Subject: Felling heads for line clearance, framework tender

Dear design office,

We buy for a group of regional grid companies. Their crews clear trees along power lines with 5 to 9 t crane carriers, and they need a crane-hung felling grapple head that grips a standing tree, cuts it and lays it down where the driver wants it, so that nobody stands under the line with a hand tool. We expect to call off 150 a year.

It must take stems from 100 to 200 mm thick and open to 800 mm for close-growing clumps. It carries a cut stem of 200 kg upright and can turn it flat. Stumps on level ground may stand 80 mm high at most. The butts are sold, so they must not be crushed or split.

The crane tip is 80 mm wide with a 30 mm cross pin. Complete from that pin down, the head may weigh 550 kg. It must turn without limit and swing 40 degrees each way without pulling on its lines. The carrier gives 250 bar and 30 to 60 L/min on one free double-acting circuit, a second pair of lines for turning the head, and a pressure-free return, all G 1/2. There is one four-core cable, 24 V, fused at 4 A.

If oil or current fails, a gripped stem must stay gripped and the cutter must come to rest covered. Parts of a broken cutter must not fly towards the cab. The head works all year in mud, resin and snow, and crews must be able to change cutting parts with hand tools.

This is a middle-priced product. Tenders are scored on price and upkeep together, so spares should be ordinary trade items.

We assume a normal attachment maker's works: machining, painting, plate cutting, welding, bending and hydraulic assembly, with outside suppliers for castings, forgings, heat treatment, plating, rubber, plastics and fluid power.

Regards,
Joint Purchasing Office

**Design reasoning**

**What the tree asks of the head**

I size the grip for a 220 mm stem, a tenth over the brief. Three cases govern:
- Hanging: (410 + 200) kg × 9.81 = 6.0 kN on the crane pin, before any snatch.
- Gripping: both jaws at 250 bar, possibly on one tip.
- Laying down: the stem's weight acts far out from the grip.

**Design decisions**

1. **A saw, not a shear.** A shear needs no motor and no chain oil, but its blade wedges the butt apart, and the butts are sold. I use a 60 cm guide bar that swings 90 degrees out of a steel box. A 10 cc piston motor drives the 18-tooth .404 sprocket directly. At 57 L/min it turns at 5,700 rpm and the chain runs at 35 m/s; at 30 L/min that falls to about 18 m/s, so small carriers cut more slowly. The bar's mid-plane lies 64 mm above the ground.

2. **The bar goes home by itself.** A 32/20 cylinder pulls the bar out at no more than 60 bar, which suits the motor's torque. It pulls against a nitrogen bottle, so when the saw stops the gas parks the bar in the box. A double-acting cylinder would need oil to do that, just when oil may have failed.

3. **One arm between two tines.** Two single claws must pass each other at different heights, and would then twist the stem. One arm, 126 mm high at its root, passes between tines whose facing sides are 219 mm apart. The stem is pressed against two toothed decks with 312 mm between them.

4. **Cylinders that cross.** Cylinders behind the jaws would need anchors of their own and would stick out behind the decks. Instead, each 60/35 cylinder is anchored on one jaw's pin and pulls the other jaw's 160 mm crank. The two lie 105 mm apart in height, so their 70 mm barrels pass. Each pulls π/4 × (60² − 35²) × 25 MPa = 47 kN. On a 220 mm stem the lever is 138 mm, which gives 6.4 kNm and 13 to 14 kN at the bark.

5. **Powered tilt.** A free hinge would be lighter, but the tree would drop as it liked and the head could not be set upright against the next one. The body therefore hangs in a frame on a 50 mm pin, and a 70/35 cylinder works a 90 mm crank. Raising from flat is the weakest point: 72 kN × 58 mm = 4.2 kNm. Rubber buffers stop the head upright, and steel blocks stop it at 90 degrees.

6. **Four movements from one circuit.** More hoses through the rotator would need more circuits than the carrier has. A steel block in the tilt frame holds seven solenoid seat valves and a check valve; the cable picks the movement and the carrier's spool sets its direction. Spool valves would leak and let the grip sink. Seat valves shut when current fails, and a small accumulator on each grip cylinder follows up as the teeth sink in. The hungriest core feeds four 18 W coils: 72 W / 24 V = 3 A.

7. **Turning and swinging.** A bought rotator with three oil passages and a slip ring turns endlessly. Below the crane adapter, a link with two crossed pins swings 45 degrees each way to steel stops. The hoses hang there in bows, so that the stops and not the hoses end the swing. The bows are turned aside to pass 9 mm inside a gripped stem with the link plumb.

8. **Steel where the load is.** The arm is a channel of two 12.7 mm S355 flanges and a 6.4 mm web. Half open, the cylinder's lever is the full 160 mm and the torque 7.5 kNm. All of it at the arm's tip, 11.4 kN square to the inner edge, puts about 210 MPa in the flanges some 60 mm from the tip. The tip is open between them, so a knot under one flange alone makes that 420, over the 355 of S355: a block must close the gap, or the flanges must be S690 too. The tines are 15.9 mm plate; if a knot on a gripped stem makes the upper one bear alone at its tip, it sees about 340 MPa. Half open that becomes about 400, so in S355 a tine that closes with one tip on something solid would bend. Both tines are therefore cut from S690 plate, 690 / 400 = 1.7, at a higher price. A 76 × 10 tube carries the crank's torque up to the upper tine: 7.5 kNm / 0.217 m = 35 kN, or about 125 MPa in the tube. Jaw and tilt pins are 50 mm 42CrMo4 in plain bronze bushes, 50 x 60 x 30. Flanged bushes that hold the wipers would save a part, but we would have to make them, and spares should be trade items. So a 50 x 60 x 7 wiper sits in the same bore outside each bush, and a loose 6 mm steel ring takes the thrust. The two rings beside the arm cylinder's eye are picked from 4 to 7 mm thick, to take up the scatter between the tines' welded hubs. All 47 kN of a cylinder on one bush would be 47,000 / (50 × 30) = 31 MPa, which greased bronze bears at this slow swing.

9. **A closed saw drive.** A 15.9 mm motor plate lies over the sprocket, a bent guard closes the box's end, a disc under the sprocket keeps a thrown chain on the shaft, and a bolted skid closes the floor.

**Making 150 a year**

- Plates: laser cut, some bent or rolled. This volume does not repay dies or patterns, and tabs and spigots locate the plates in the welding jig.
- Hubs and bosses: turned from hollow bar, welded in, then bored in line, because welding moves them.
- Pins: 42CrMo4, induction hardened, ground and zinc plated. Short ones are turned; the 50 mm ones are sawn and their ends machined.
- Saw carrier and valve block: machined from C45.
- Weldments: painted with bores and threads masked.
- Bought: rotator, cylinders, saw motor, bar, chain, sprocket, cartridges, accumulators, oil pump, jaw and tilt bushes, thrust rings, wipers, buffers, hose ends.

**Assembly and service**

1. Weld, bore, tap and paint; press in bushes and wipers.
2. Pin in the feed cylinder, fit the saw motor on its carrier and connect its hoses through the rear window. Then fit the swing arm, sprocket, bar and chain.
3. Close the drive with catcher and skid, and screw on the tunnel.
4. Slide in arm and tines with their cylinders, slip in the thrust rings, pick shims for the weldments' scatter, and drop in the main pins.
5. Lower the tilt frame with rotator and valve block over the body; fit tilt pin and circlip, then pin the tilt cylinder's rod to the body.
6. Pin on link and adapter, lay the hoses, bleed, and test at 250 bar.

Bar and chain come out after the skid's four screws, the catcher's screw and two bar bolts. Grease nipples feed the jaw and tilt bushes.

**Check against the brief**

- Stems 100 to 200 mm: met; the jaws hold about 80 to 220 mm.
- Opening 800 mm: met, about 900 mm between the tips.
- 200 kg carried upright: missed for a whole stem. The grip holds its 2 kN with over 13 kN a side, but at 200 mm thick and 900 kg/m³ the stem is 7 m long. Head and stem then balance at about (410 × 0.5 + 200 × 3.5) / 610 = 1.5 m above the butt, over the link's free pins at 1.2 and 1.4 m, so the tree leans until it is laid down. Three cylinders must hold the link's two pins and the crane pin while a stem is gripped, and let them swing at other times. Their control, their room among the hoses and the load on rotator and crane tip have to be worked out.
- Turned flat: missed in the air, and the main weak spot. The head turns through 90 degrees, but level, the jaws hold about 5.6 kN × 0.17 m + 7.6 kN × 0.27 m = 3.0 kNm. That carries 200 kg only with its centre within 1.5 m of the lower deck. A 7 m stem must come down with its top on the ground and be lifted by the crane. Level, it takes 1.96 kN × 3.25 m = 6.4 kNm, so arm and upper tine must sit well over twice as high above that deck. Body and tilt cylinder grow too, and share 550 − 458 = 92 kg with the three holding cylinders.
- Stump 80 mm: met, about 60 mm.
- Sound butts: to be tested.
- 550 kg: open. As drawn, the head is estimated at 410 kg; a tally by assemblies gives 458 kg. What the changes above add must be summed before release, and the first head is to be weighed.
- Crane tip: met for the pin, with ears 81 mm apart on a 30 mm pin; the third holding cylinder needs a seat on the tip, to be settled with the buyer.
- Oil and current: met as drawn, with 3 A under the 4 A fuse, valves for 75 L/min and five G 1/2 ports; slower sawing at 30 L/min is the price. The cable has no core left for the holding cylinders.
- Endless turning: met for the head itself, as rotator, oil passages and slip ring have no stop. A gripped stem passes the hoses only with the link plumb; their path round a leaning one has to be worked out.
- Swing 40 degrees: met, 45, on one pin at a time; missed on both at once. With the link on both stops, one corner hose may bend to about R82, under its R90; to be watched on the first head. Stops at 40 degrees are not enough: they bring that hose's ends from 399 to 422 mm apart, 6%, and its radius must grow by 10%. Its bow must be redrawn, still clear of a gripped stem.
- Grip on failure: provided for if supply or current is lost, to be tested; missed if a closing hose bursts between valve block and grip cylinder, which empties the cylinder's closing side and its accumulator. Each grip cylinder needs a shut-off valve on its own closing port.
- Cutter on failure, and broken chain: provided for, to be tested.
- Mud, resin and snow: wipers, grease and paint are provided; to be tested.
- Hand tools: met by the layout; five M8 screws and two M12 bolts free bar and chain.
- Trade spares: met for bought parts, the jaw and tilt bushes and their wipers among them; missed for the pins and the saw's swing bush, which are ours. The swing bush must become a catalogue one, but it passes the chain oil through its wall, so another way for the oil has to be worked out; may the pins stay ours?
- Price: not costed.

**Open points**

Not yet in the model that follows:
- Holding up its release: hold on link and crane pin, grip height and tilt, the weight these add, hose bend and path, shut-off valves on the grip cylinders, arm tip, swing bush.

design.py (build123d, millimetres) builds the pieces and their assembly, and ends with product, the parts list, where each made piece names the folder of its shop programs. Its other words: bodies: what moves as one, the first standing still; joins: how the copies of a body hold; joints: a tree, each at 0 in the pose drawn; stops: copies that meet at the end of a range; loops: pins that close a linkage; couples: gears, screws, belts and cables; cables: drawn only; order: each copy with the way it comes from, and how far; show: about six seconds of the product at work; stands: false if it is held, hung or bolted down; mounted: what a wall, door or bench holds; part_of: the larger machine; carries: the load of its use; yearly: how many are made in a year; spec: the ratings, loads, sizes and flows of such a product; drives: what moves each axis; tools: tool points with their payload. Part 1 of 4:

FILE: design.py
"""Crane-hung felling grapple head: link, rotator, tilt frame, one arm between twin tines, and a swinging chain saw."""

import math
from collections import namedtuple

from build123d import *


# Heights count from the underside of the saw box; x = y = 0 lies midway between the jaw pins; the tree stands at -y.
# An outline is a list of corners, (x, y) or (x, y, radius).
LIFT = 16  # the floor's lip rests on the ground
STEM_Y = -372  # middle of the stem in the jaws

# Stock plate, bending and fits
T3, T5, T6, T8, T10, T13, T16, T19 = 3.04, 4.76, 6.35, 7.94, 9.53, 12.7, 15.88, 19.05
BEND_R = {T3: 4, T8: 18, T10: 22, T13: 38}
K_FACTOR = 0.43
FIT_UP = 0.2  # gap a side at tabs, spigots and let-in plates
TAB_W = 50
PIN_PLAY = 0.1  # off the pin
PRESS, BORE_CLOSE = 0.08, 0.06  # on a bush, and what its bore loses when it is pressed in
LEAD_IN = 1
END_FLOAT = 0.5  # between a thrust face and its neighbour
CLEARANCE_HOLE = {6: 6.6, 8: 9, 10: 11, 12: 13.5, 16: 17.5}
SUNK_HEAD = 2.24  # of the thread's diameter, ISO 10642
PITCH = {6: 1, 8: 1.25, 10: 1.5, 12: 1.75, 16: 2}
G12, G12_PITCH, G12_CORE = 20.955, 1.814, 19  # port thread G 1/2, ISO 228
G38, G38_PITCH = 16.662, 1.337  # port thread G 3/8, ISO 228

# Grease nipple DIN 71412 A, M8 x 1
GREASE_NIPPLE_D = 8  # thread, major diameter
GREASE_NIPPLE_DEEP = 5.5  # length of the thread
GREASE_NIPPLE_AF = 9  # hexagon, across flats
GREASE_NIPPLE_BODY = 3  # height of the hexagon
GREASE_NIPPLE_ANGLE = 0  # the head's lean from the thread's axis
GREASE_NIPPLE_Z = 3  # height at which the head's axis leaves the thread's
GREASE_NIPPLE_OUT = 0  # along the head's axis to its foot
GREASE_NIPPLE_HEAD = 6.5  # diameter of the head's bead, which the coupler grips
GREASE_NIPPLE_PITCH = 1

# Pins, bushes and bosses
MAIN_PIN, EYE_PIN, FEED_PIN = 50, 30, 16
Flag = namedtuple("Flag", "head reach tail thick screw")
FLAG = {MAIN_PIN: Flag(34, 58, 18, T8, 12), EYE_PIN: Flag(24, 48, 15, T8, 10), FEED_PIN: Flag(13.5, 32, 12, T5, 8)}
TILT_FLAG = FLAG[MAIN_PIN]._replace(reach=66)  # its screw holds in a stop pad
PIN_PROUD = 5  # for the weld round a pin's end
SHIM_T, SHIM_BORE = 2, 51  # pin shims, picked from 0 to 4 thick on assembly to take up the weldments' scatter
Circlip = namedtuple("Circlip", "groove slot thick")
CIRCLIP = {50: Circlip(47, 2.15, 2), 70: Circlip(67, 2.65, 2.5)}  # DIN 471
DRIVER_HOLE = 28
GREASE_WAY, GROMMET_HOLE = 4, 16
HUB_D = 76
BUSH_D, BUSH_L, RING_D, RING_T = 60, 30, 72, 6  # a loose ring takes the thrust at each bush; the two at the arm cylinder's eye are picked from 4 to 7 thick
WIPER_D, WIPER_H = BUSH_D, 7  # in the bush's bore, outside it
BOSS_L, LOW_BOSS_L, LEG_BOSS_L, BOSS_SPIGOT = 44, 28, 20, 68
EYE_BOSS_D, EYE_BOSS_L, EYE_W = 56, 24, 40
EYE_GAP = EYE_W + 2 * END_FLOAT
FORK_W = EYE_GAP + 2 * EYE_BOSS_L

# Body: decks and spine
JAW_X = 300
LOW_DECK, TOP_DECK = 290, 615
LOW_TOP, DECK_TOP = LOW_DECK + T13, TOP_DECK + T13
DECK_FRONT, DECK_TAIL, DECK_WAIST = -262, 135, 176
DECK_EAR = [(-112, DECK_TAIL, 20), (-134, 262, 12), (-DECK_WAIST, 262, 12)]  # braces a cheek out to the tilt pin
LOW_DECK_HALF = [*DECK_EAR, (-DECK_WAIST, 78, 20), (-378, 78, 76), (-378, DECK_FRONT, 112)]
TOP_DECK_HALF = [(-DECK_WAIST, DECK_TAIL, 12), (-DECK_WAIST, 54, 20), (-354, 54, 54), (-345, DECK_FRONT, 112)]
TOOTH_PITCH, TOOTH_COUNT, GULLET_R, GULLET_DEEP = 26, 18, 11, 6
FRONT_Y = -235
REST_FOOT, REST_WAIST, REST_HEAD = -245, 55, 200
REST_OUTLINE = [(REST_FOOT, LOW_TOP), (REST_WAIST, LOW_TOP), (REST_WAIST, 578, 12), (REST_HEAD, 595, 10), (REST_HEAD, TOP_DECK), (REST_FOOT, TOP_DECK),
                (-98, 538, 10), (-REST_WAIST, 534, 12), (-REST_WAIST, 396, 12), (-128, 392, 10)]
REST_TABS = (-150, 0)
REST_RIB = 55
CHEEK_X, CHEEK_FRONT, CHEEK_TAB_Y = 148, 25, 80
TILT_Y, TILT_Z = 255, 350
CHEEK_OUTLINE = [(CHEEK_FRONT, LOW_TOP), (296, LOW_TOP, 40), (360, 384, 24), (DECK_TAIL, TOP_DECK), (CHEEK_FRONT, TOP_DECK)]  # its tail backs a stop block
CHEEK_SCREWS = [(74, 448), (113, 448), (113, 413)]  # blank off three tapped mounting holes
CROSS_Y, CROSS_WINDOW = 60, (0, 560, 220, 80)  # centre, width and height
SHELF_Z = 495
HOSE_WINDOW_X, HOSE_WINDOW = 92, (76, 48)
TILT_CRANK, TILT_CRANK_ANGLE, LUG_R = 90, 140, 42  # the cylinder's lever is 71 upright, 90 midway and 58 laid down
CRANK_Y = TILT_Y + TILT_CRANK * math.cos(math.radians(TILT_CRANK_ANGLE))
CRANK_Z = TILT_Z + TILT_CRANK * math.sin(math.radians(TILT_CRANK_ANGLE))
LUG_X = FORK_W / 2 - T16
STOP_ANGLE = 30  # the stop blocks' faces lie on this ray from the tilt axis; their outline and the pads' have x along the face
STOP_BLOCK, STOP_PAD = [(48, 0), (48, -40, 6), (90, -22, 6), (90, 0)], [(44, 0), (110, 0), (110, 24, 6), (44, 43, 6)]
BUFFER_AT, BUFFER_D, BUFFER_H = (132, 44), 75, 25  # the upright stop, over the corner of cheek and cross wall
BUFFER_STUD, BUFFER_STUD_L = 12, 12
DECK_BOLTS = [(-16, -120), (16, -120)]  # blank off two tapped mounting holes
LEAD_X, CLIP_Y, CLIP_X, CLIP_R, CLIP_REACH = -20, 105, 40, 4.5, 11  # the pump's lead and its two clips

# Saw box
ROOF_Z, PLATE_Z = 170, 130
ROOF_TOP, PLATE_TOP = ROOF_Z + T8, PLATE_Z + T16
HOOD_X, HOOD_ANGLE, HOOD_REAR, HOOD_THROAT = -488, 80, -88, -205
BOX_REAR, BOX_END, STEP_X = -20, 318, 40
BACK_Y, BACK_CORNER, BACK_ANGLE = -28, -335, 23
CHIP_WINDOWS, CHIP_WINDOW = (-285, -125, -45), (52, 96)
UPPER_BACK_Y = -45
SHOULDER_X, SHOULDER_Z, SHOULDER_ANGLE, LID_SLOPE = -464, 232, 60, 28
VENT_AT, VENT_D, WEEP_H, WEEP_R = (-338, 275), 14, 9, 4
LIP_W, LIP_ANGLE, LIP_END, FLOOR_FRONT, FLOOR_END, FLOOR_STRIP = 62, 15, -130, -220, 15, 20
SIDE_STRIP_X, SKID_X, SKID_SCREWS = 289, -16, [(x, y) for x, front in ((0, -195), (300, -135)) for y in (-70, front)]
GUARD_FRONT, GUARD_R = -345, 70
SERVICE_AT, SERVICE_WINDOW, SIDE_COVER, SIDE_SCREWS = (-135, 217), (84, 84), (136, 116), (112, 88)
SHOT_GUARD_Y, SHOT_GUARD_ANGLE, SHOT_GUARD_LEG, SKID_KNEE = -150, 30, 65, -158
SAW_HOSE_Z, SAW_HOSE_PITCH, DRAIN_HOSE_Z = 240, 36, 198
MOTOR_WINDOW = (159, 232, 142, 92)  # centre, width and height: for the motor's hoses and a spanner on each
TUNNEL_AT, TUNNEL, TUNNEL_FLANGE, TUNNEL_SCREW_OUT, TUNNEL_SCREW_Y = (156, -43), (158, 173, 110), 26, 14, (-10, 45)
FILLER_AT = (-234, -167)
TANK_X, TANK_L, TANK_W, TANK_WALL, TANK_R, PUMP_X = -268, 200, 80, 3, 6, -120  # 1 L of chain oil
NECK_D, NECK_L, NECK_SPIGOT, NECK_THREAD, NECK_PITCH, NECK_TAP = 32, 52, 24.6, 20, 1.5, 18
PUMP_D, PUMP_L = 36, 62

# Jaws: the arm's outlines have x along its crank, the tines' lie as in the head; both about their pin
CRANK, CRANK_ANGLE, ROOT_R = 160, 46, 50
JAW_OPEN, JAW_CLOSE = 46, 14
ARM_Z, ARM_HALF, ARM_TIP_X, ARM_TIP_W = 465, 63, 724, 14
ARM_ARC = (442, 420)  # centre of the outer edge
ARM_R = math.hypot(*ARM_ARC) + ROOT_R
ARM_HEEL, ARM_INNER_R = (195, 46), 495
ARM_BEND_X, ARM_TAPER = 215, 4.8
ARM_WEB_R, ARM_WEB_FROM, ARM_WEB_TO = ARM_R - 16, 241, 287  # outer radius and angles about the edge's centre
ARM_WEB_HALF, ARM_FLAG_ANGLE = ARM_HALF - T13 - FIT_UP, 195
TINE_Z = (319, 554)
TINE_ARC = (-438, -98)  # centre of the outer edge; both tines have one outline, and meet the stem together
TINE_TIP_X, TINE_TIP_W = -431, 14
TINE_HEEL, TINE_INNER_R = (-158, -135), 362
TINE_WEB_R, TINE_WEB_FROM, TINE_WEB_TO, TINE_WAIST, TINE_TAIL = 457, 2, -62, -17, 16
TINE_BOLT, TINE_HOLE, TINE_HOLE_D = (-148, -425), (-202, -463), 16
TINE_FLAG_ANGLE, TINE_EYE_R = 46, 44
POST_AT, POST_D, POST_WALL = (-72, -205), 76, 10
LOW_CYLINDER_Z = 360
TINE_CRANK = (-CRANK * math.cos(math.radians(CRANK_ANGLE)), -CRANK * math.sin(math.radians(CRANK_ANGLE)))
STACK_TOP = DECK_TOP - BOSS_L
BUSH_ROOM = RING_T + END_FLOAT
HUB_TOP = STACK_TOP - SHIM_T - BUSH_ROOM
ARM_HUB_Z = (LOW_CYLINDER_Z + EYE_W / 2 + BUSH_ROOM, HUB_TOP)
LOW_HUB_Z = (LOW_TOP + BUSH_ROOM, ARM_Z - EYE_W / 2 - BUSH_ROOM)
TOP_HUB_Z = (ARM_Z + EYE_W / 2 + BUSH_ROOM, HUB_TOP)
ARM_BOSS_L = ARM_HALF + 4 - EYE_GAP / 2  # the lower one passes over the tines' cylinder
TINE_LUG_Z = LOW_CYLINDER_Z + FORK_W / 2 - T16

# Saw: x runs along the bar from its pivot
SAW_AT, SAW_POSE, SAW_SWING = (195, -155), 38, 90
BAR_Z, BAR_T, BAR_L, BAR_TAIL, NOSE_R = 45, 6, 627, 72, 38
BAR_SLOT, BAR_BOLTS, PEG_AT, OIL_AT = 15, (94, 130), (112, 26), (112, -26)
COLLAR_BORE, COLLAR_L, LOCK_WASHER_T = 12.2, 5.6, 2.5
SPROCKET_R, SPROCKET_Z, SPROCKET_H, SPROCKET_TEETH = 58, 34, 22, 18
SPROCKET_SHIM, CATCHER_D, CATCHER_BORE = 1, 136, 20.1  # the shim is picked to bring the sprocket into the bar's plane
CHAIN_W, CHAIN_H, CUTTER_H, CUTTER_PITCH = 9, 8, 5, 41  # .404 inch chain
CARRIER_D, CARRIER_FLANGE, CARRIER_PILOT, CARRIER_PILOT_H, CARRIER_PCD, CARRIER_BORE = 184, 14, 124, 12, 154, 44
CARRIER_Z = PLATE_Z - CARRIER_FLANGE
SLEEVE_END, PIVOT_D, PIVOT_PLAY = 58, 70, 0.1
SWING_BUSH_D, SWING_BUSH_L, SWING_FLOAT, THRUST_D, THRUST_T = 80, 50, 0.1, 90, 1
SWING_BUSH_Z = CARRIER_Z - SWING_FLOAT - SWING_BUSH_L
CIRCLIP_Z = SWING_BUSH_Z - THRUST_T - CIRCLIP[PIVOT_D].thick
SWING_HUB_D, SWING_SPIGOT = 102, 96
SWING_HUB_Z = (SWING_BUSH_Z + END_FLOAT, SWING_BUSH_Z + SWING_BUSH_L - END_FLOAT)
OIL_GROOVE, OIL_GROOVE_DEEP, OIL_HOLE, OIL_RISER_R, BANJO_H = 4, 1.5, 3, 28.5, 9  # chain oil passes through the pivot
MOTOR_Z, MOTOR_PILOT, MOTOR_PILOT_H, MOTOR_PCD, MOTOR_FLANGE, MOTOR_H = PLATE_Z + CARRIER_PILOT_H, 70, 6, 106, 12, 130
MOTOR_D, MOTOR_HEAD, SHAFT_D = 82, 72, 20
KEY_W, KEY_L, KEY_DEEP = 6, 16, 3.5  # DIN 6885 A
PAD_Z, PAD_T = BAR_Z + BAR_T, 15  # the pad is faced after welding, square to the hub's bore
SWING_Z = PAD_Z + PAD_T
SWING_TOP = SWING_Z + T16
OIL_Z = SWING_TOP + BANJO_H
HOLDER_END, HOLDER_W, PAD_FROM, PAD_END, PAD_W = 154, 102, 76, 148, 92
PEG_D, PEG_TIP, PEG_TRAVEL, OIL_SLOT = 16, 10, 20, 14
FEED_CRANK, FEED_ANGLE, FEED_LUG_R, FEED_EYE_W = 95, -132, 18, 20
FEED_GAP = FEED_EYE_W + 2 * END_FLOAT
FEED_Z = SWING_TOP + FEED_GAP / 2
ANCHOR_Z = (SWING_TOP - T13, SWING_TOP + FEED_GAP)
FEED_ANCHOR, ANCHOR_W, FEED_PORT_AT = (-170, -75), 86, (-38, -78)
FEED_EYE = (FEED_CRANK * math.cos(math.radians(FEED_ANGLE)), FEED_CRANK * math.sin(math.radians(FEED_ANGLE)))
FEED_FLAG_ANGLE = FEED_ANGLE + 110

# Tilt frame and valve block
FRAME_X, NOSE_Y, NOSE_CHAMFER, FRAME_TOP, TILT_RANGE = 193, -60, 110, 786, 90
FRAME_IN = FRAME_X - T10
NOSE_Z = DECK_TOP + BUFFER_H
TOP_PLATE_END = 243
LEG_OUTLINE = [(TOP_PLATE_END, FRAME_TOP, 40), (360, 752, 10), (366, 590, 300), (305, 296, 55), (205, 296, 55), (118, NOSE_Z, 25)]
LEG_HOLES, LEG_HOLE_D = [(303, 619), (303, 544)], 19
RAM_Y, RAM_Z, RAM_HOLE_D = 198, 714, 24
RAM_FLAG_ANGLE, CRANK_FLAG_ANGLE, TILT_FLAG_ANGLE = 180, 180, 140
CHEEK_BOSS_L = 40
CHEEK_BOSS_X = FRAME_X - LEG_BOSS_L - SHIM_T - BUSH_ROOM
BUFFER_PAD_X, BUFFER_PAD_Y = 96, 95  # its inner edge leaves room for a socket on the rotator's screws, its rear edge for the cylinder's pin
BULKHEAD_Z = 545
COVER_X, COVER_FRONT, COVER_KNEE, COVER_REAR, COVER_SLOPE, COVER_FOOT = 181, 200, 255, 356, 18, 515
COVER_SCREW_X, COVER_SCREW_Y, COVER_BAR_H, COVER_NOTCH, COVER_HOLE = 70, 220, 32, (342, 92), 28
BLOCK, BLOCK_X, BLOCK_Z, INLET_X = (320, 88, 82), -18, 560, -152
BLOCK_Y = TOP_PLATE_END + T8 + BLOCK[1] / 2
ROW_Y, STAGGER = (-25, -1, 23), 30  # galleries A, B and L; each B valve stands this far right of its A valve
VALVE_X = {name: INLET_X + 2 * k * STAGGER for k, name in enumerate(("tines", "tilt", "saw", "arm"), 1)}
GALLERY_D, GALLERY_Z, LEAK_Z, OUTLET_D, SHOCK_WAY, ORIFICE_D, PORT_DEEP = 15, 58, 29, 12, 8, 1.6, 14
Cavity = namedtuple("Cavity", "thread deep core seat floor")  # thread and its depth, depth of its core, seal bore and its depth
VALVE_CAVITY, SHOCK_CAVITY, CAVITY_PITCH = Cavity(22, 15, 34, 16, 44), Cavity(18, 12, 31, 13, 38), 1.5
SEAL_ANGLE, MOUTH_LEAD, SEAT_LEAD = 30, 1.2, 0.8  # cones that take the seals in, a side
PORT_CORE, POPPET_LIFT = PORT_DEEP + 3, 6
BLOCK_SCREWS, BLOCK_TAP, BLOCK_DRILL = [(x, z) for x in (-122, 118) for z in (12, 38)], 15, 19
DISTRIBUTOR, DISTRIBUTOR_AT, DISTRIBUTOR_SCREWS = (30, 150, 22), (162, 622), 134

# Rotator, link and boom adapter
ROTATOR_Y, ROTATOR_PCD, ROTATOR_SPIGOT, ROTATOR_FLANGE_D, ROTATOR_FLANGE = 42, 150, 60, 186, 26  # bolt circle and spigot
ROTATOR_D, STATOR_Z, STATOR_TOP, HOSE_GUARD_D, HOSE_GUARD_H = 206, 866, 997, 345, 36
ROTOR_PORT_Z, ROTOR_PORT_R, ROTOR_PORT_PITCH, ROTOR_PORT_ANGLE, EXTENSION_L, STATOR_PORTS = 838, 90, 36, 119, 30, (90, 260)
ROTOR_PLUG_ANGLES, STATOR_NIPPLE_Z = (219, 299), 936
SWING_PIN_Z, SWAY_PIN_Z, EAR_W, EAR_T = 1180, 1390, 104, 22
SLEEVE_D, SLEEVE_L, LINK_W, LINK_SWING = 56, 72, 96, 45
LINK_STOP, LINK_EAR, LINK_STOP_X = 52, 56, 30  # from a pin to its stop faces, their length, and where the upper ones are met
LINK_BUSH_D, LINK_BUSH_L = 34, 30
LINK_GAP = SLEEVE_L + 2 * END_FLOAT
SOCKET_THREAD, SOCKET_PITCH = 16, 1.5
BOOM_Z, BOOM_PLATE, BOOM_PORTS, SOCKET_AT = 1720, (150, 240), (80, 186), (0, 100)
CRANE_GAP, CRANE_PIN_H = 81, 90  # for a crane tip 80 wide with a 30 mm cross pin

# Bought cylinders, whose strokes end the joints' ranges, except the tilt's, which has its own stops: pins along z, the rod along x; the port block is rolled about the axis from +y
Ram = namedtuple("Ram", "bore rod tube closed stroke base_pin base_eye rod_pin rod_eye width neck front port_x roll hose")
GRIP_RAM = Ram(60, 35, 70, 471.5, 155, MAIN_PIN, 76, EYE_PIN, 58, EYE_W, 48, 390, 200, 0, 14)
TILT_RAM = Ram(70, 35, 80, 303, 135, EYE_PIN, 56, EYE_PIN, 56, EYE_W, 47, 259, 120, -90, 14)
FEED_RAM = Ram(32, 20, 42, 294, 135, FEED_PIN, 32, FEED_PIN, 32, FEED_EYE_W, 26, 262, 132, 90, 10)
TILT_PORT_OUT = 88
ACCUMULATOR_AT, ACCUMULATOR_D, ACCUMULATOR_L = (362, 76), 64, 95  # on a grip cylinder's rod side
BOTTLE_D, BOTTLE_L, BOTTLE_UP = 50, 110, 50  # on the feed cylinder's piston side


# ---------------------------------------------------------------- sketching and folding
LOW = (Align.CENTER, Align.CENTER, Align.MIN)
HIGH = (Align.CENTER, Align.CENTER, Align.MAX)


def sin(angle):
    return math.sin(math.radians(angle))


def cos(angle):
    return math.cos(math.radians(angle))


def tan(angle):
    return math.tan(math.radians(angle))


def polar(radius, angle, about=(0, 0)):
    return about[0] + radius * cos(angle), about[1] + radius * sin(angle)


def heading(a, b):
    return math.degrees(math.atan2(b[1] - a[1], b[0] - a[0]))


def mirrored(half):
    """A whole outline from its left half."""
    return [*half, *((-x, *rest) for x, *rest in reversed(half))]


def outline(corners):
    """The face inside an outline, each corner rounded to its radius."""
    points = [Vector(c[0], c[1]) for c in corners]
    turns = []
    for k, (point, corner) in enumerate(zip(points, corners)):
        back, ahead = (points[k - 1] - point).normalized(), (points[(k + 1) % len(points)] - point).normalized()
        radius, half = corner[2] if len(corner) > 2 else 0, back.get_angle(ahead) / 2
        middle = point + (back + ahead).normalized() * (radius / sin(half) - radius) if radius else None
        turns.append((point + back * (radius / tan(half)), middle, point + ahead * (radius / tan(half))))
    edges = []
    for (start, middle, end), following in zip(turns, turns[1:] + turns[:1]):
        if middle is not None:
            edges.append(Edge.make_three_point_arc(start, middle, end))
        if (following[0] - end).length > 1e-6:
            edges.append(Edge.make_line(end, following[0]))
    face = Face(Wire(edges))
    return face if face.normal_at().Z > 0 else -face


def teardrop(head, reach, tail, angle=0):
    """Two circles, reach apart, joined by their tangents."""
    turn = math.degrees(math.acos((head - tail) / reach))
    far = polar(reach, angle)
    with BuildSketch() as drop:
        with BuildLine():
            ThreePointArc(polar(head, angle + turn), polar(head, angle + 180), polar(head, angle - turn))
            Line(polar(head, angle - turn), polar(tail, angle - turn, far))
            ThreePointArc(polar(tail, angle - turn, far), polar(tail, angle, far), polar(tail, angle + turn, far))
            Line(polar(tail, angle + turn, far), polar(head, angle + turn))
        make_face()
    return drop.sketch


def allowance(angle, thick):
    return math.radians(abs(angle)) * (BEND_R[thick] + K_FACTOR * thick)


def deduction(angle, thick):
    """What a bend takes off the sum of its two outside legs."""
    return 2 * (BEND_R[thick] + thick) * tan(abs(angle) / 2) - allowance(angle, thick)


def folded(blank, thick, bends, base=0):
    """A flat blank, bent along lines x = const. bends: (x, angle), up is positive; the leg at x = base stays flat."""
    def strip(a, b):
        return (blank & Face.make_rect(abs(b - a), 4000).moved(Location(((a + b) / 2, 0)))).faces()

    def across(face, x):
        ys = [v.Y for v in face.vertices() if abs(v.X - x) < 1e-4]
        return min(ys), max(ys)

    def section(x, y0, y1):
        return Wire.make_polygon([(x, y0, 0), (x, y1, 0), (x, y1, thick), (x, y0, thick)])

    solids, ends = [], []
    for way in (-1, 1):
        ahead = sorted((b for b in bends if (b[0] - base) * way > 0), key=lambda b: b[0] * way)
        starts = [x - way * allowance(angle, thick) / 2 for x, angle in ahead] + [way * 2000]
        ends.append(starts[0])
        place = Location()
        for (x, angle), start, following in zip(ahead, starts, starts[1:]):
            end, turn = 2 * x - start, -way * angle
            centre = (start, 0, thick + BEND_R[thick] if angle > 0 else -BEND_R[thick])
            axis = Axis(centre, (0, math.copysign(1, turn), 0))
            for face in strip(start, end):
                a, b = across(face, start), across(face, end)
                if math.dist(a, b) < 1e-4:
                    bend = Solid.revolve(Face(section(start, *a)), abs(angle), axis)
                else:
                    bend = Solid.make_loft([section(start, *a), section(start, *b).rotate(axis, abs(angle))], ruled=True)
                solids.append(bend.moved(place))
            place = place * Location(centre, (0, turn, 0)) * Location((-end, 0, -centre[2]))
            solids += [Solid.extrude(face, (0, 0, thick)).moved(place) for face in strip(end, following)]
    middle = [Solid.extrude(face, (0, 0, thick)) for face in strip(*ends)]
    return middle[0].fuse(*middle[1:], *solids, tol=1e-4)


def half_section(*points):
    """Half of a turned piece's section, from (diameter, z)."""
    return Plane.XZ * Face(Wire.make_polygon([(d / 2, z) for d, z in points]))


def ring_sector(outer, thick, start, end, about=(0, 0)):
    with BuildSketch() as sector:
        with BuildLine():
            inner, middle = outer - thick, (start + end) / 2
            ThreePointArc(*(polar(outer, a, about) for a in (start, middle, end)))
            ThreePointArc(*(polar(inner, a, about) for a in (start, middle, end)))
            for a in (start, end):
                Line(polar(outer, a, about), polar(inner, a, about))
        make_face()
    return sector.sketch


# ---------------------------------------------------------------- body: decks and spine
def deck_blank(half):
    with BuildSketch() as deck:
        add(outline(mirrored(half)))
        with Locations((0, DECK_FRONT - GULLET_R + GULLET_DEEP)):
            with GridLocations(TOOTH_PITCH, 0, TOOTH_COUNT, 1):
                Circle(GULLET_R, mode=Mode.SUBTRACT)  # teeth that bite the bark
        with GridLocations(2 * JAW_X, 0, 2, 1):
            Circle(BOSS_SPIGOT / 2 + FIT_UP, mode=Mode.SUBTRACT)
        with Locations(*((x, FRONT_Y + T13 / 2) for x in REST_TABS)):
            Rectangle(TAB_W + 2 * FIT_UP, T13 + 2 * FIT_UP, mode=Mode.SUBTRACT)
        with Locations((0, CHEEK_TAB_Y)):
            with GridLocations(2 * CHEEK_X + T13, 0, 2, 1):
                Rectangle(T13 + 2 * FIT_UP, TAB_W + 2 * FIT_UP, mode=Mode.SUBTRACT)
    return deck.sketch


MAIN_FLAG_X = JAW_X - FLAG[MAIN_PIN].reach
TOP_DECK_TAPS = [*((s * MAIN_FLAG_X, 0, 12) for s in (-1, 1)), *((s * BUFFER_AT[0], BUFFER_AT[1], BUFFER_STUD) for s in (-1, 1)), *((*at, 12) for at in DECK_BOLTS)]


def make_top_deck():
    with BuildPart() as deck:
        extrude(deck_blank(TOP_DECK_HALF), amount=T13)
        for x, y, d in TOP_DECK_TAPS:
            with Locations((x, y)):
                Hole(d / 2)
    return deck.part


TUNNEL_SCREWS = [(TUNNEL_AT[0] + s * (TUNNEL[0] / 2 + TUNNEL_SCREW_OUT), y) for s in (-1, 1) for y in TUNNEL_SCREW_Y]


def make_lower_deck():
    with BuildPart() as deck:
        extrude(deck_blank(LOW_DECK_HALF), amount=T13)
        with Locations(FILLER_AT):
            Hole(NECK_D / 2 + 2 * FIT_UP)
        with Locations((LEAD_X + CLIP_REACH, CLIP_Y)):
            Hole(3)
        with Locations(*TUNNEL_SCREWS):
            Hole(4)
    return deck.part


def make_trunk_rest():
    """Joins the decks behind their teeth; cut back where arm and tines sweep past."""
    with BuildPart() as rest:
        with BuildSketch():
            add(outline(REST_OUTLINE))
            with Locations(*((x, z) for x in REST_TABS for z in (LOW_TOP, TOP_DECK))):
                Rectangle(TAB_W, 2 * T13)
        extrude(amount=T13)
    return rest.part


def make_rest_rib():
    back = FRONT_Y + T13
    with BuildPart() as rib:
        extrude(outline([(back, LOW_TOP), (back + REST_RIB, LOW_TOP), (back + REST_RIB, TOP_DECK), (back, TOP_DECK)]), amount=T13)
    return rib.part


CRANK_SCREW = polar(FLAG[EYE_PIN].reach, CRANK_FLAG_ANGLE, (CRANK_Y, CRANK_Z))


def make_cheek():
    with BuildPart() as cheek:
        with BuildSketch():
            add(outline(CHEEK_OUTLINE))
            with Locations((CHEEK_TAB_Y, LOW_TOP), (CHEEK_TAB_Y, TOP_DECK)):
                Rectangle(TAB_W, 2 * T13)
            with Locations((TILT_Y, TILT_Z)):
                Circle(HUB_D / 2 + FIT_UP, mode=Mode.SUBTRACT)
            with Locations(CRANK_SCREW):
                Circle(DRIVER_HOLE / 2, mode=Mode.SUBTRACT)
        extrude(amount=T13)
        with Locations(*CHEEK_SCREWS):
            Hole(4)
    return cheek.part


def make_stop_block():
    """On a cheek's outer face. Laid down, the head bears with it on a pad inside the frame's leg."""
    with BuildPart() as block:
        extrude(outline(STOP_BLOCK), amount=T19)
    return block.part


def make_cross_wall():
    with BuildPart() as wall:
        with BuildSketch():
            with Locations((0, (LOW_TOP + TOP_DECK) / 2)):
                Rectangle(2 * CHEEK_X, TOP_DECK - LOW_TOP)
            with Locations(CROSS_WINDOW[:2]):
                RectangleRounded(*CROSS_WINDOW[2:], 15, mode=Mode.SUBTRACT)
            with Locations((-HOSE_WINDOW_X, LOW_CYLINDER_Z), (HOSE_WINDOW_X, ARM_Z)):
                RectangleRounded(*HOSE_WINDOW, 15, mode=Mode.SUBTRACT)
        extrude(amount=T10)
    return wall.part


def make_cross_shelf():
    """With the lower deck, it takes the tilt lugs' moment across to the cheeks."""
    root = CROSS_Y + T10
    with BuildPart() as shelf:
        extrude(outline(mirrored([(-CHEEK_X, root), (-CHEEK_X, DECK_TAIL + 5)])), amount=T13)
    return shelf.part


def make_tilt_lug():
    root, top = CROSS_Y + T10, CRANK_Z + LUG_R
    with BuildPart() as lug:
        extrude(outline([(root, LOW_TOP), (DECK_TAIL - 8, LOW_TOP), (CRANK_Y + LUG_R, CRANK_Z - LUG_R / 2, LUG_R), (CRANK_Y + LUG_R, top, LUG_R),
                         (DECK_TAIL, top, 12), (DECK_TAIL, SHELF_Z), (root, SHELF_Z)]), amount=T16)
        with Locations((CRANK_Y, CRANK_Z)):
            Hole(EYE_BOSS_D / 2 + FIT_UP)
        with Locations(CRANK_SCREW):
            Hole(FLAG[EYE_PIN].screw / 2)
    return lug.part


# ---------------------------------------------------------------- saw box
HOOD_LEG = (ROOF_TOP - T8 - T8 * cos(HOOD_ANGLE)) / sin(HOOD_ANGLE)
HOOD_BENDS = [(HOOD_X + deduction(HOOD_ANGLE, T8) / 2, -HOOD_ANGLE)]
FLOOR_BENDS = [(-FRONT_Y - deduction(LIP_ANGLE, T8) / 2, -LIP_ANGLE)]
BACK_BENDS = [(BACK_CORNER + deduction(BACK_ANGLE, T8) / 2, BACK_ANGLE)]
FRONT_BENDS = [(BOX_END - deduction(90, T8) / 2, -90)]
SHOULDER_CORNER = SHOULDER_X + (UPPER_BACK_Y - FRONT_Y) / tan(SHOULDER_ANGLE)
SHOULDER_BENDS = [(SHOULDER_CORNER + deduction(SHOULDER_ANGLE, T8) / 2, SHOULDER_ANGLE)]
UPPER_BACK_IN = UPPER_BACK_Y - T8
ANCHOR_SCREW = (FEED_ANCHOR[0] - FLAG[FEED_PIN].reach, FEED_ANCHOR[1])
OIL_LINE_AT = (-10, SAW_AT[1])


def hood_blank():
    """Roof of the saw slot and the end plate that carries the warning label."""
    corner = HOOD_X + deduction(HOOD_ANGLE, T8)
    bend_start, bend_end = (HOOD_BENDS[0][0] + s * allowance(HOOD_ANGLE, T8) / 2 for s in (1, -1))
    foot = corner - HOOD_LEG
    with BuildSketch() as hood:
        add(outline([(STEP_X, FRONT_Y), (STEP_X, BOX_REAR), (BACK_CORNER, BOX_REAR, 40), (bend_start + 2, HOOD_REAR), (foot, HOOD_REAR),
                     (foot, FRONT_Y + 12), (corner - HOOD_LEG / 2, HOOD_THROAT, 130), (bend_end - 2, FRONT_Y)]))
        with Locations(FEED_PORT_AT):
            RectangleRounded(50, 44, 12, mode=Mode.SUBTRACT)  # feed hose
        with Locations(OIL_LINE_AT):
            Circle(GROMMET_HOLE / 2, mode=Mode.SUBTRACT)
    return hood.sketch


def make_hood():
    with BuildPart() as hood:
        add(folded(hood_blank(), T8, HOOD_BENDS))
    return hood.part


def skid_edge(x):
    """y of the slanted edge that floor and skid have in front of the shot guard."""
    return SKID_KNEE - (BOX_END - x) / tan(SHOT_GUARD_ANGLE)


def floor_blank():
    """x runs toward the tree, y along the box. The saw unit goes in between its strips, and the skid closes the gap."""
    left, rear = HOOD_X - ROOF_Z / tan(HOOD_ANGLE) - 8, -BOX_REAR
    hinge, lip = -FRONT_Y + 6, -FRONT_Y + LIP_W - deduction(LIP_ANGLE, T8)
    with BuildSketch() as floor:
        add(outline([(-HOOD_REAR - 4, left, 8), (hinge, left), (lip, left + 28, 15), (lip, LIP_END - 70, 30), (hinge, LIP_END), (-FLOOR_FRONT, LIP_END, 6),
                     (-FLOOR_FRONT, FLOOR_END, 25), (rear + FLOOR_STRIP, FLOOR_END, 25), (rear + FLOOR_STRIP, SIDE_STRIP_X, 12), (-skid_edge(SIDE_STRIP_X), SIDE_STRIP_X, 3),
                     (-SKID_KNEE, BOX_END, 8), (rear, BOX_END, 8), (rear, BACK_CORNER, 40)]))
        with Locations(*((-y, x) for x, y in SKID_SCREWS)):
            Circle(4, mode=Mode.SUBTRACT)  # tapped M8
        with Locations((-(FEED_ANCHOR[1]), (FEED_ANCHOR[0] + ANCHOR_SCREW[0]) / 2)):
            SlotOverall(72, 36, rotation=90, mode=Mode.SUBTRACT)  # drain, and the way to the anchor pin
    return floor.sketch


def make_floor():
    with BuildPart() as floor:
        add(folded(floor_blank(), T8, FLOOR_BENDS, base=-SAW_AT[1]))
    return floor.part


def skid_blank():
    corner = BOX_END - (SKID_KNEE - FLOOR_FRONT) * tan(SHOT_GUARD_ANGLE)
    return outline([(SKID_X, BOX_REAR, 8), (SKID_X, FLOOR_FRONT, 8), (corner, FLOOR_FRONT, 20), (BOX_END, SKID_KNEE, 8), (BOX_END, BOX_REAR, 8)])


def make_skid():
    """Lies under the floor, and keeps stubs and stones off the saw drive."""
    with BuildPart() as skid:
        extrude(skid_blank(), amount=T8)
        with Locations(*(Location((*at, 0), (180, 0, 0)) for at in SKID_SCREWS)):
            CounterSinkHole(CLEARANCE_HOLE[8] / 2, SUNK_HEAD * 8 / 2, counter_sink_angle=90)
    return skid.part


def back_wall_blank():
    def end(z):  # where the wall meets the leaning end plate
        inside = HOOD_X - (ROOF_TOP - z) / tan(HOOD_ANGLE) + T8 / sin(HOOD_ANGLE)
        return BACK_CORNER + deduction(BACK_ANGLE, T8) - (BACK_CORNER - inside) / cos(BACK_ANGLE)

    step = STEP_X - 20
    with BuildSketch() as wall:
        add(outline([(end(T8), T8), (BOX_END - T8, T8), (BOX_END - T8, PLATE_Z), (step, PLATE_Z), (step, ROOF_Z), (end(ROOF_Z), ROOF_Z, BEND_R[T8] + 4)]))
        with Locations(*((x, ROOF_Z / 2 + T8) for x in CHIP_WINDOWS)):
            RectangleRounded(*CHIP_WINDOW, 16, mode=Mode.SUBTRACT)
    return wall.sketch


def make_back_wall():
    with BuildPart() as wall:
        add(folded(back_wall_blank(), T8, BACK_BENDS))
    return wall.part


LID_RUN = (LOW_DECK - SHOULDER_Z) / tan(LID_SLOPE) / sin(SHOULDER_ANGLE)  # along a wall, from the shoulder up to the deck
END_WALL_0 = BOX_END - deduction(90, T8) - FRONT_Y  # where y = 0 would lie on the flat of the end wall


def front_wall_blank():
    """With the end wall at its right; a notch at the foot of the bend drains the motor's cell."""
    right = END_WALL_0 + UPPER_BACK_IN
    with BuildSketch() as wall:
        add(outline([(SHOULDER_X, ROOF_TOP), (STEP_X, ROOF_TOP), (STEP_X, PLATE_TOP), (right, PLATE_TOP), (right, LOW_DECK),
                     (SHOULDER_X + LID_RUN - 4, LOW_DECK), (SHOULDER_X, SHOULDER_Z + 4, 3)]))
        with Locations(VENT_AT):
            Circle(VENT_D / 2, mode=Mode.SUBTRACT)
        with Locations((FRONT_BENDS[0][0], PLATE_TOP)):
            RectangleRounded(allowance(90, T8) + 2 * WEEP_R + 2, 2 * WEEP_H, WEEP_R, mode=Mode.SUBTRACT)
        with Locations((END_WALL_0 + SERVICE_AT[0], SERVICE_AT[1])):
            RectangleRounded(*SERVICE_WINDOW, 15, mode=Mode.SUBTRACT)
            with GridLocations(*SIDE_SCREWS, 2, 2):
                Circle(4, mode=Mode.SUBTRACT)  # tapped M8
    return wall.sketch


def make_front_wall():
    with BuildPart() as wall:
        add(folded(front_wall_blank(), T8, FRONT_BENDS))
    return wall.part


TANK_Z = ROOF_TOP + TANK_W / 2


def upper_back_wall_blank():
    """Its left end is bent forward as the skew shoulder."""
    left = SHOULDER_CORNER + deduction(SHOULDER_ANGLE, T8) - (UPPER_BACK_Y - FRONT_Y - T8 - T8 * cos(SHOULDER_ANGLE)) / sin(SHOULDER_ANGLE)
    knee, top = SHOULDER_BENDS[0][0] + allowance(SHOULDER_ANGLE, T8) / 2 + 1, SHOULDER_Z + T8
    with BuildSketch() as wall:
        add(outline([(left, ROOF_TOP), (STEP_X, ROOF_TOP), (STEP_X, PLATE_TOP), (BOX_END + 6, PLATE_TOP), (BOX_END + 6, LOW_DECK),
                     (SHOULDER_CORNER + LID_RUN - 8, LOW_DECK), (knee, top), (left, top)]))
        with Locations((PUMP_X, TANK_Z)):
            Circle(PUMP_D / 2 + 12, mode=Mode.SUBTRACT)
        with Locations(MOTOR_WINDOW[:2]):
            RectangleRounded(*MOTOR_WINDOW[2:], 15, mode=Mode.SUBTRACT)
        with Locations((OIL_LINE_AT[0], TANK_Z)):
            Circle(GROMMET_HOLE / 2, mode=Mode.SUBTRACT)
    return wall.sketch


def make_upper_back_wall():
    with BuildPart() as wall:
        add(folded(upper_back_wall_blank(), T8, SHOULDER_BENDS))
    return wall.part


LID_PLANE = Plane(origin=(SHOULDER_X + T8 / sin(SHOULDER_ANGLE), FRONT_Y, SHOULDER_Z),
                  x_dir=(sin(SHOULDER_ANGLE) * cos(LID_SLOPE), -cos(SHOULDER_ANGLE) * cos(LID_SLOPE), sin(LID_SLOPE)),
                  z_dir=(-sin(SHOULDER_ANGLE) * sin(LID_SLOPE), cos(SHOULDER_ANGLE) * sin(LID_SLOPE), cos(LID_SLOPE)))


def make_lid():
    """Slopes from the shoulder up to the lower deck, between the two walls."""
    low, high = T6 * tan(LID_SLOPE), (LOW_DECK - SHOULDER_Z - T6 * cos(LID_SLOPE)) / sin(LID_SLOPE)

    def edge(x, y):
        return x, (y - FRONT_Y - x * LID_PLANE.x_dir.Y) / LID_PLANE.y_dir.Y

    front, back = FRONT_Y + T8, UPPER_BACK_IN - T6 * LID_PLANE.z_dir.Y
    with BuildPart() as lid:
        extrude(outline([(*edge(low, front), 3), edge(high, front), edge(high, back), (*edge(low, back), BEND_R[T8] + 6)]), amount=T6)
    return lid.part


def make_partition():
    with BuildPart() as wall:
        with BuildSketch():
            add(outline([(FRONT_Y + T8, PLATE_TOP), (UPPER_BACK_IN, PLATE_TOP), (UPPER_BACK_IN, LOW_DECK), (FRONT_Y + T8, LOW_DECK)]))
            with Locations((SAW_AT[1] + 20, SAW_HOSE_Z)):
                RectangleRounded(110, 56, 20, mode=Mode.SUBTRACT)  # feed hose
        extrude(amount=T8)
    return wall.part


CARRIER_SCREWS = [polar(CARRIER_PCD / 2, 30 + 60 * k) for k in range(6)]
MOTOR_SCREWS = [polar(MOTOR_PCD / 2, 45 + 90 * k) for k in range(4)]


def make_motor_plate():
    """It shields the sprocket from above; its round lobe juts out in front, toward the tree."""
    left, right = STEP_X - 20, BOX_END + 14
    with BuildPart() as plate:
        extrude(outline([(left, BOX_REAR, 6), (left, FRONT_Y - 8, 10), (right - 2.4 * GUARD_R, FRONT_Y - 8, 25), (right - 2 * GUARD_R, GUARD_FRONT, GUARD_R),
                         (right, GUARD_FRONT, GUARD_R), (right, BOX_REAR, 10)]), amount=T16)
        with Locations(SAW_AT):
            Hole(CARRIER_PILOT / 2 + FIT_UP)
            with Locations(*CARRIER_SCREWS):
                Hole(5)
    return plate.part


SHOT_GUARD_BENDS = [(BACK_Y - SHOT_GUARD_Y - deduction(SHOT_GUARD_ANGLE, T8) / 2, SHOT_GUARD_ANGLE)]


def shot_guard_blank():
    """Closes the box's end behind the sprocket, from floor to motor plate; x runs from the back wall toward the tree."""
    with BuildSketch() as guard:
        Rectangle(BACK_Y - SHOT_GUARD_Y + SHOT_GUARD_LEG - deduction(SHOT_GUARD_ANGLE, T8), PLATE_Z - T8, align=Align.MIN)
    return guard.sketch


def make_shot_guard():
    with BuildPart() as guard:
        add(folded(shot_guard_blank(), T8, SHOT_GUARD_BENDS, base=T8))
    return guard.part


TUNNEL_LINES = (TUNNEL[0] / 2 + TUNNEL[2] - 1.5 * deduction(90, T3), TUNNEL[0] / 2 - deduction(90, T3) / 2)
TUNNEL_BENDS = [(s * x, angle) for x, angle in zip(TUNNEL_LINES, (-90, 90)) for s in (-1, 1)]


def hose_tunnel_blank():
    """A hat section under the lower deck, over the saw motor's hoses and their window."""
    wall = TUNNEL[0] / 2 + TUNNEL[2] + T3 - 2 * deduction(90, T3)  # where the outside of a wall would lie on the flat of its flange
    with BuildSketch() as tunnel:
        RectangleRounded(2 * (wall + TUNNEL_FLANGE), TUNNEL[1], 8, align=(Align.CENTER, Align.MIN))
        with Locations(*((s * (wall + TUNNEL_SCREW_OUT), y - TUNNEL_AT[1]) for s in (-1, 1) for y in TUNNEL_SCREW_Y)):
            Circle(CLEARANCE_HOLE[8] / 2, mode=Mode.SUBTRACT)
    return tunnel.sketch


def make_hose_tunnel():
    with BuildPart() as tunnel:
        add(folded(hose_tunnel_blank(), T3, TUNNEL_BENDS))
    return tunnel.part


def make_anchor_lug():
    root, tip, left = BACK_Y - T8 - FEED_ANCHOR[1], -FEED_LUG_R - 2, FEED_LUG_R + 2 - ANCHOR_W
    with BuildPart() as lug:
        extrude(outline([(left, root), (left + 14, tip, 16), (-tip, tip, FEED_LUG_R), (-tip, root)]), amount=T13)
        Hole(FEED_PIN / 2)
        with Locations((-FLAG[FEED_PIN].reach, 0)):
            Hole(FLAG[FEED_PIN].screw / 2)
    return lug.part


def make_side_cover():
    with BuildPart() as cover:
        with BuildSketch():
            RectangleRounded(*SIDE_COVER, 12)
            with GridLocations(*SIDE_SCREWS, 2, 2):
                Circle(CLEARANCE_HOLE[8] / 2, mode=Mode.SUBTRACT)
        extrude(amount=T3)
    return cover.part


def make_tank_tube():
    with BuildPart() as tube:
        with BuildSketch(Plane.YZ):
            RectangleRounded(TANK_W, TANK_W, TANK_R)
            RectangleRounded(TANK_W - 2 * TANK_WALL, TANK_W - 2 * TANK_WALL, TANK_R - TANK_WALL, mode=Mode.SUBTRACT)
        extrude(amount=TANK_L)
        with Locations((FILLER_AT[0] - TANK_X, 0, 0), Location((PUMP_X - TANK_X, 0, 0), (-90, 0, 0))):
            Cylinder(NECK_SPIGOT / 2 + FIT_UP, TANK_W, align=LOW, mode=Mode.SUBTRACT)
    return tube.part


def make_tank_end():
    with BuildPart() as end:
        with BuildSketch():
            RectangleRounded(TANK_W - TANK_WALL, TANK_W - TANK_WALL, TANK_R - TANK_WALL / 2)
        extrude(amount=T3)
    return end.part


def make_tank_neck():
    with BuildPart() as neck:
        revolve(half_section((0, -TANK_WALL), (NECK_SPIGOT - 1, -TANK_WALL), (NECK_SPIGOT, 0.5 - TANK_WALL), (NECK_SPIGOT, 0), (NECK_D, 0),
                             (NECK_D, NECK_L - LEAD_IN), (NECK_D - 2 * LEAD_IN, NECK_L), (0, NECK_L)), Axis.Z)
        with Locations((0, 0, NECK_L)):
            Hole((NECK_THREAD - NECK_PITCH) / 2)
            Hole(NECK_THREAD / 2, NECK_TAP)
    return neck.part


# ---------------------------------------------------------------- hubs, bosses, bushes and pins
def sleeve(outer, bore, length):
    """A plain tube with a lead-in on all four edges."""
    with BuildPart() as tube:
        Cylinder(outer / 2, length, align=LOW)
        Hole(bore / 2)
        chamfer(tube.edges().filter_by(GeomType.CIRCLE), LEAD_IN)
    return tube.part


def jaw_hub(span):
    """A bush in each end, and a greased chamber between them."""
    length = span[1] - span[0]
    with BuildPart() as hub:
        add(sleeve(HUB_D, BUSH_D, length))
        with Locations(Location((0, 0, length / 2), (0, 90, 0))):
            Cylinder(GREASE_NIPPLE_D / 2, HUB_D, align=LOW, mode=Mode.SUBTRACT)
    return hub.part


def make_arm_hub():
    return jaw_hub(ARM_HUB_Z)


def make_lower_tine_hub():
    return jaw_hub(LOW_HUB_Z)


def make_upper_tine_hub():
    return jaw_hub(TOP_HUB_Z)


def pin_boss(length, plate):
    """The shoulder sets it square and takes the fillet weld; the spigot ends flush with the plate, and its seam is dressed."""
    with BuildPart() as boss:
        revolve(half_section((MAIN_PIN, LEAD_IN), (MAIN_PIN + 2 * LEAD_IN, 0), (HUB_D - 2 * LEAD_IN, 0), (HUB_D, LEAD_IN), (HUB_D, length - plate), (BOSS_SPIGOT, length - plate),
                             (BOSS_SPIGOT, length - LEAD_IN), (BOSS_SPIGOT - 2 * LEAD_IN, length), (MAIN_PIN + 2 * LEAD_IN, length), (MAIN_PIN, length - LEAD_IN)), Axis.Z)
    return boss.part


def make_top_boss():
    return pin_boss(BOSS_L, T13)


def make_lower_boss():
    return pin_boss(LOW_BOSS_L, T13)


def make_leg_boss():
    return pin_boss(LEG_BOSS_L, T10)


def make_cheek_boss():
    return sleeve(HUB_D, BUSH_D, CHEEK_BOSS_L)


def make_eye_boss():
    return sleeve(EYE_BOSS_D, EYE_PIN, EYE_BOSS_L)


def make_arm_boss():
    return sleeve(EYE_BOSS_D, EYE_PIN, ARM_BOSS_L)


SPACER_L = LOW_CYLINDER_Z - EYE_W / 2 - END_FLOAT - LOW_TOP


def make_spacer():
    return sleeve(HUB_D, MAIN_PIN, SPACER_L)


def make_link_sleeve():
    return sleeve(SLEEVE_D, LINK_BUSH_D, SLEEVE_L)


def make_bush():
    """A plain catalogue bush; z = 0 is its outer end, on which the wiper sits."""
    bore = MAIN_PIN + BORE_CLOSE
    with BuildPart() as bush:
        revolve(half_section((bore + 1, -BUSH_L), (BUSH_D + PRESS - 1, -BUSH_L), (BUSH_D + PRESS, 2 - BUSH_L), (BUSH_D + PRESS, -0.5), (BUSH_D + PRESS - 1, 0),
                             (bore + 1, 0), (bore, -0.5), (bore, 0.5 - BUSH_L)), Axis.Z)
    return bush.part


# greased: how far under the flag a cross hole lies; lead, edge: the chamfers at its tip and its head
Pin = namedtuple("Pin", "d length greased lead edge play", defaults=(0, LEAD_IN, LEAD_IN, PIN_PLAY))

PINS = {
    "Main pin": Pin(MAIN_PIN, 358, lead=2.5, edge=0.3, play=0.25),  # its long taper finds the bores and spreads the wipers
    "Tilt pin": Pin(MAIN_PIN, 400, 46, lead=2.5, edge=0.3, play=0.15),
    "Arm pin": Pin(EYE_PIN, 143),
    "Eye pin": Pin(EYE_PIN, FORK_W, 44),
    "Link pin": Pin(EYE_PIN, 120),
    "Feed pin": Pin(FEED_PIN, 46),
}
GREASE_BORE, NIPPLE_TAP = GREASE_NIPPLE_D - GREASE_NIPPLE_PITCH, GREASE_NIPPLE_DEEP + 2
TILT_GROOVE = 2 * FRAME_X + SHIM_T  # from the tilt pin's flag to its circlip
FAR_GREASED = 2 * FRAME_X - PINS["Tilt pin"].greased


def pin_outline(pin):
    """(diameter, z), with z = 0 under the flag."""
    d, top, taper = pin.d - pin.play, FLAG[pin.d].thick + PIN_PROUD, max(3, pin.lead / tan(SEAL_ANGLE))
    return [(d - 2 * pin.lead, -pin.length), (d, taper - pin.length), (d, top - pin.edge), (d - 2 * pin.edge, top)]


def flag_pin(pin):
    """The flag is welded round its soft end."""
    d, top = pin.d - pin.play, FLAG[pin.d].thick + PIN_PROUD
    with BuildPart() as part:
        revolve(half_section((0, -pin.length), *pin_outline(pin), (0, top)), Axis.Z)
        if pin.greased:
            with Locations((0, 0, top)):
                Hole(GREASE_NIPPLE_D / 2, NIPPLE_TAP)
                Hole(GREASE_BORE / 2, top + pin.greased + GREASE_WAY)
            with Locations((0, 0, -pin.greased)):
                Cylinder(GREASE_WAY / 2, d, rotation=(0, 90, 0), align=LOW, mode=Mode.SUBTRACT)
    return part.part


def make_main_pin():
    return flag_pin(PINS["Main pin"])


def make_tilt_pin():
    """Runs through both legs and ties them together between flag and circlip; each end greases one bush."""
    pin, clip = PINS["Tilt pin"], CIRCLIP[MAIN_PIN]
    with BuildPart() as part:
        add(flag_pin(pin))
        revolve(half_section((clip.groove, -TILT_GROOVE), (pin.d, -TILT_GROOVE), (pin.d, -TILT_GROOVE - clip.slot), (clip.groove, -TILT_GROOVE - clip.slot)), Axis.Z, mode=Mode.SUBTRACT)
        with Locations((0, 0, -pin.length)):
            Hole(GREASE_NIPPLE_D / 2, NIPPLE_TAP)
            Hole(GREASE_BORE / 2, pin.length - FAR_GREASED + GREASE_WAY)
        with Locations((0, 0, -FAR_GREASED)):
            Cylinder(GREASE_WAY / 2, pin.d, rotation=(0, 90, 0), align=LOW, mode=Mode.SUBTRACT)
    return part.part


def make_arm_pin():
    return flag_pin(PINS["Arm pin"])


def make_eye_pin():
    return flag_pin(PINS["Eye pin"])


def make_link_pin():
    return flag_pin(PINS["Link pin"])


def make_feed_pin():
    return flag_pin(PINS["Feed pin"])


def pin_flag(pin, flag):
    with BuildPart() as plate:
        extrude(teardrop(flag.head, flag.reach, flag.tail), amount=flag.thick)
        Hole((pin.d - pin.play) / 2 + FIT_UP)
        with Locations((flag.reach, 0)):
            Hole(CLEARANCE_HOLE[flag.screw] / 2)
    return plate.part


def make_main_flag():
    return pin_flag(PINS["Main pin"], FLAG[MAIN_PIN])


def make_tilt_flag():
    return pin_flag(PINS["Tilt pin"], TILT_FLAG)


def make_eye_flag():
    return pin_flag(PINS["Eye pin"], FLAG[EYE_PIN])


def make_feed_flag():
    return pin_flag(PINS["Feed pin"], FLAG[FEED_PIN])


# ---------------------------------------------------------------- arm and tines
def jaw_blank(centre, tip_x, tip_w, heel, inner_r):
    """A claw: round root, one outer arc to the tip, one inner arc back to the heel behind the crank pin."""
    way = math.copysign(1, tip_x)
    radius, root = math.hypot(*centre) + ROOT_R, heading(centre, (0, 0))
    tip = (tip_x, centre[1] - math.sqrt(radius**2 - (tip_x - centre[0]) ** 2))
    back = heading((0, 0), heel) + way * math.degrees(math.acos(ROOT_R / math.hypot(*heel)))
    with BuildSketch() as claw:
        with BuildLine():
            RadiusArc(polar(ROOT_R, root), tip, -way * radius)
            Line(tip, (tip_x, tip[1] + tip_w))
            RadiusArc((tip_x, tip[1] + tip_w), heel, way * inner_r)
            Line(heel, polar(ROOT_R, back))
            RadiusArc(polar(ROOT_R, back), polar(ROOT_R, root), -way * ROOT_R)
        make_face()
        fillet(claw.vertices().sort_by_distance(heel)[0], 25)
        fillet(claw.vertices().sort_by_distance(tip)[:2], 4)
        Circle(HUB_D / 2 + FIT_UP, mode=Mode.SUBTRACT)
    return claw.sketch


def arm_blank():
    with BuildSketch() as flange:
        add(jaw_blank(ARM_ARC, ARM_TIP_X, ARM_TIP_W, ARM_HEEL, ARM_INNER_R))
        with Locations((CRANK, 0)):
            Circle(EYE_BOSS_D / 2 + FIT_UP, mode=Mode.SUBTRACT)
    return flange.sketch


UPPER_FLANGE_BENDS, LOWER_FLANGE_BENDS = [(ARM_BEND_X, -ARM_TAPER)], [(ARM_BEND_X, ARM_TAPER)]


def make_upper_flange():
    with BuildPart() as flange:
        add(folded(arm_blank(), T13, UPPER_FLANGE_BENDS))
    return flange.part


def make_lower_flange():
    with BuildPart() as flange:
        add(folded(arm_blank(), T13, LOWER_FLANGE_BENDS))
    return flange.part


def make_arm_web():
    """Rolled, and tapered to the flanges; z = 0 is the arm's middle."""
    with BuildPart() as web:
        extrude(ring_sector(ARM_WEB_R, T6, ARM_WEB_FROM, ARM_WEB_TO, ARM_ARC), amount=ARM_WEB_HALF, both=True)
        for way in (1, -1):
            split(bisect_by=Plane((ARM_BEND_X, 0, way * ARM_WEB_HALF), z_dir=(sin(ARM_TAPER), 0, way * cos(ARM_TAPER))), keep=Keep.BOTTOM)
    return web.part


ARM_SCREW = polar(FLAG[EYE_PIN].reach, ARM_FLAG_ANGLE)


def make_flag_pad():
    with BuildPart() as pad:
        extrude(teardrop(EYE_BOSS_D / 2 + 13, FLAG[EYE_PIN].reach, 22, ARM_FLAG_ANGLE), amount=T13)
        Hole(EYE_BOSS_D / 2 + FIT_UP)
        with Locations(ARM_SCREW):
            Hole(FLAG[EYE_PIN].screw / 2)
    return pad.part


TINE_SCREW = polar(FLAG[EYE_PIN].reach, TINE_FLAG_ANGLE, TINE_CRANK)


def tine_blank():
    return jaw_blank(TINE_ARC, TINE_TIP_X, TINE_TIP_W, TINE_HEEL, TINE_INNER_R)


def make_lower_tine():
    """A lobe closes the eye round its crank pin."""
    with BuildPart() as tine:
        with BuildSketch():
            add(tine_blank())
            with Locations(TINE_CRANK):
                Circle(TINE_EYE_R)
                Circle(EYE_BOSS_D / 2 + FIT_UP, mode=Mode.SUBTRACT)
        extrude(amount=T16)
    return tine.part


def make_upper_tine():
    with BuildPart() as tine:
        extrude(tine_blank(), amount=T16)
        with Locations(TINE_BOLT):
            Hole(6)
        with Locations(TINE_HOLE):
            Hole(TINE_HOLE_D / 2)
        with Locations(TINE_SCREW):
            Hole(DRIVER_HOLE / 2)
    return tine.part


TINE_WEB_H = TINE_Z[1] - TINE_Z[0] - T16


def make_tine_web():
    """Rolled about z. The arm passes through its crescent, whose edges are square to the plate."""
    reach = TINE_WEB_R * tan(TINE_WAIST - TINE_WEB_TO)
    with BuildPart() as web:
        extrude(ring_sector(TINE_WEB_R, T10, TINE_WEB_TO, TINE_WEB_FROM), amount=TINE_WEB_H)
        for grow in (0.6, 1.1):
            with BuildSketch(Plane((*polar(grow * TINE_WEB_R, TINE_WAIST), TINE_WEB_H / 2), x_dir=polar(1, TINE_WAIST - 90), z_dir=polar(1, TINE_WAIST))):
                Ellipse(grow * reach, TINE_WEB_H / 2 - TINE_TAIL, align=(Align.MIN, Align.CENTER))
        loft(ruled=True, mode=Mode.SUBTRACT)
    return web.part


def make_tine_post():
    """Takes the crank's torque up to the upper tine."""
    with BuildPart() as post:
        Cylinder(POST_D / 2, TINE_WEB_H, align=LOW)
        Hole(POST_D / 2 - POST_WALL)
    return post.part


def make_tine_lug():
    with BuildPart() as lug:
        extrude(teardrop(ROOT_R, CRANK, TINE_EYE_R, 180 + CRANK_ANGLE), amount=T16)
        Hole(HUB_D / 2 + FIT_UP)
        with Locations(TINE_CRANK):
            Hole(EYE_BOSS_D / 2 + FIT_UP)
        with Locations(TINE_SCREW):
            Hole(FLAG[EYE_PIN].screw / 2)
    return lug.part


# ---------------------------------------------------------------- saw unit
OIL_HEADING = heading((0, 0), OIL_AT)
CARRIER_OIL = Location((-CARRIER_D / 2, 0, CARRIER_Z + CARRIER_FLANGE / 2), (0, -90, 0))
OIL_RISER = Location((-OIL_RISER_R, 0, MOTOR_Z - MOTOR_PILOT_H - 1))
HUB_OIL = Rot(0, 0, OIL_HEADING) * Location((SWING_HUB_D / 2, 0, OIL_Z), (0, 90, 0))
RISER_D, RISER_TAP = 6.8, 10


def oil_groove(d):
    """Corners (diameter, z) of a groove round the pivot, from below."""
    low, high, floor = OIL_Z - OIL_GROOVE / 2, OIL_Z + OIL_GROOVE / 2, d - 2 * OIL_GROOVE_DEEP
    return (d, low), (floor, low), (floor, high), (d, high)
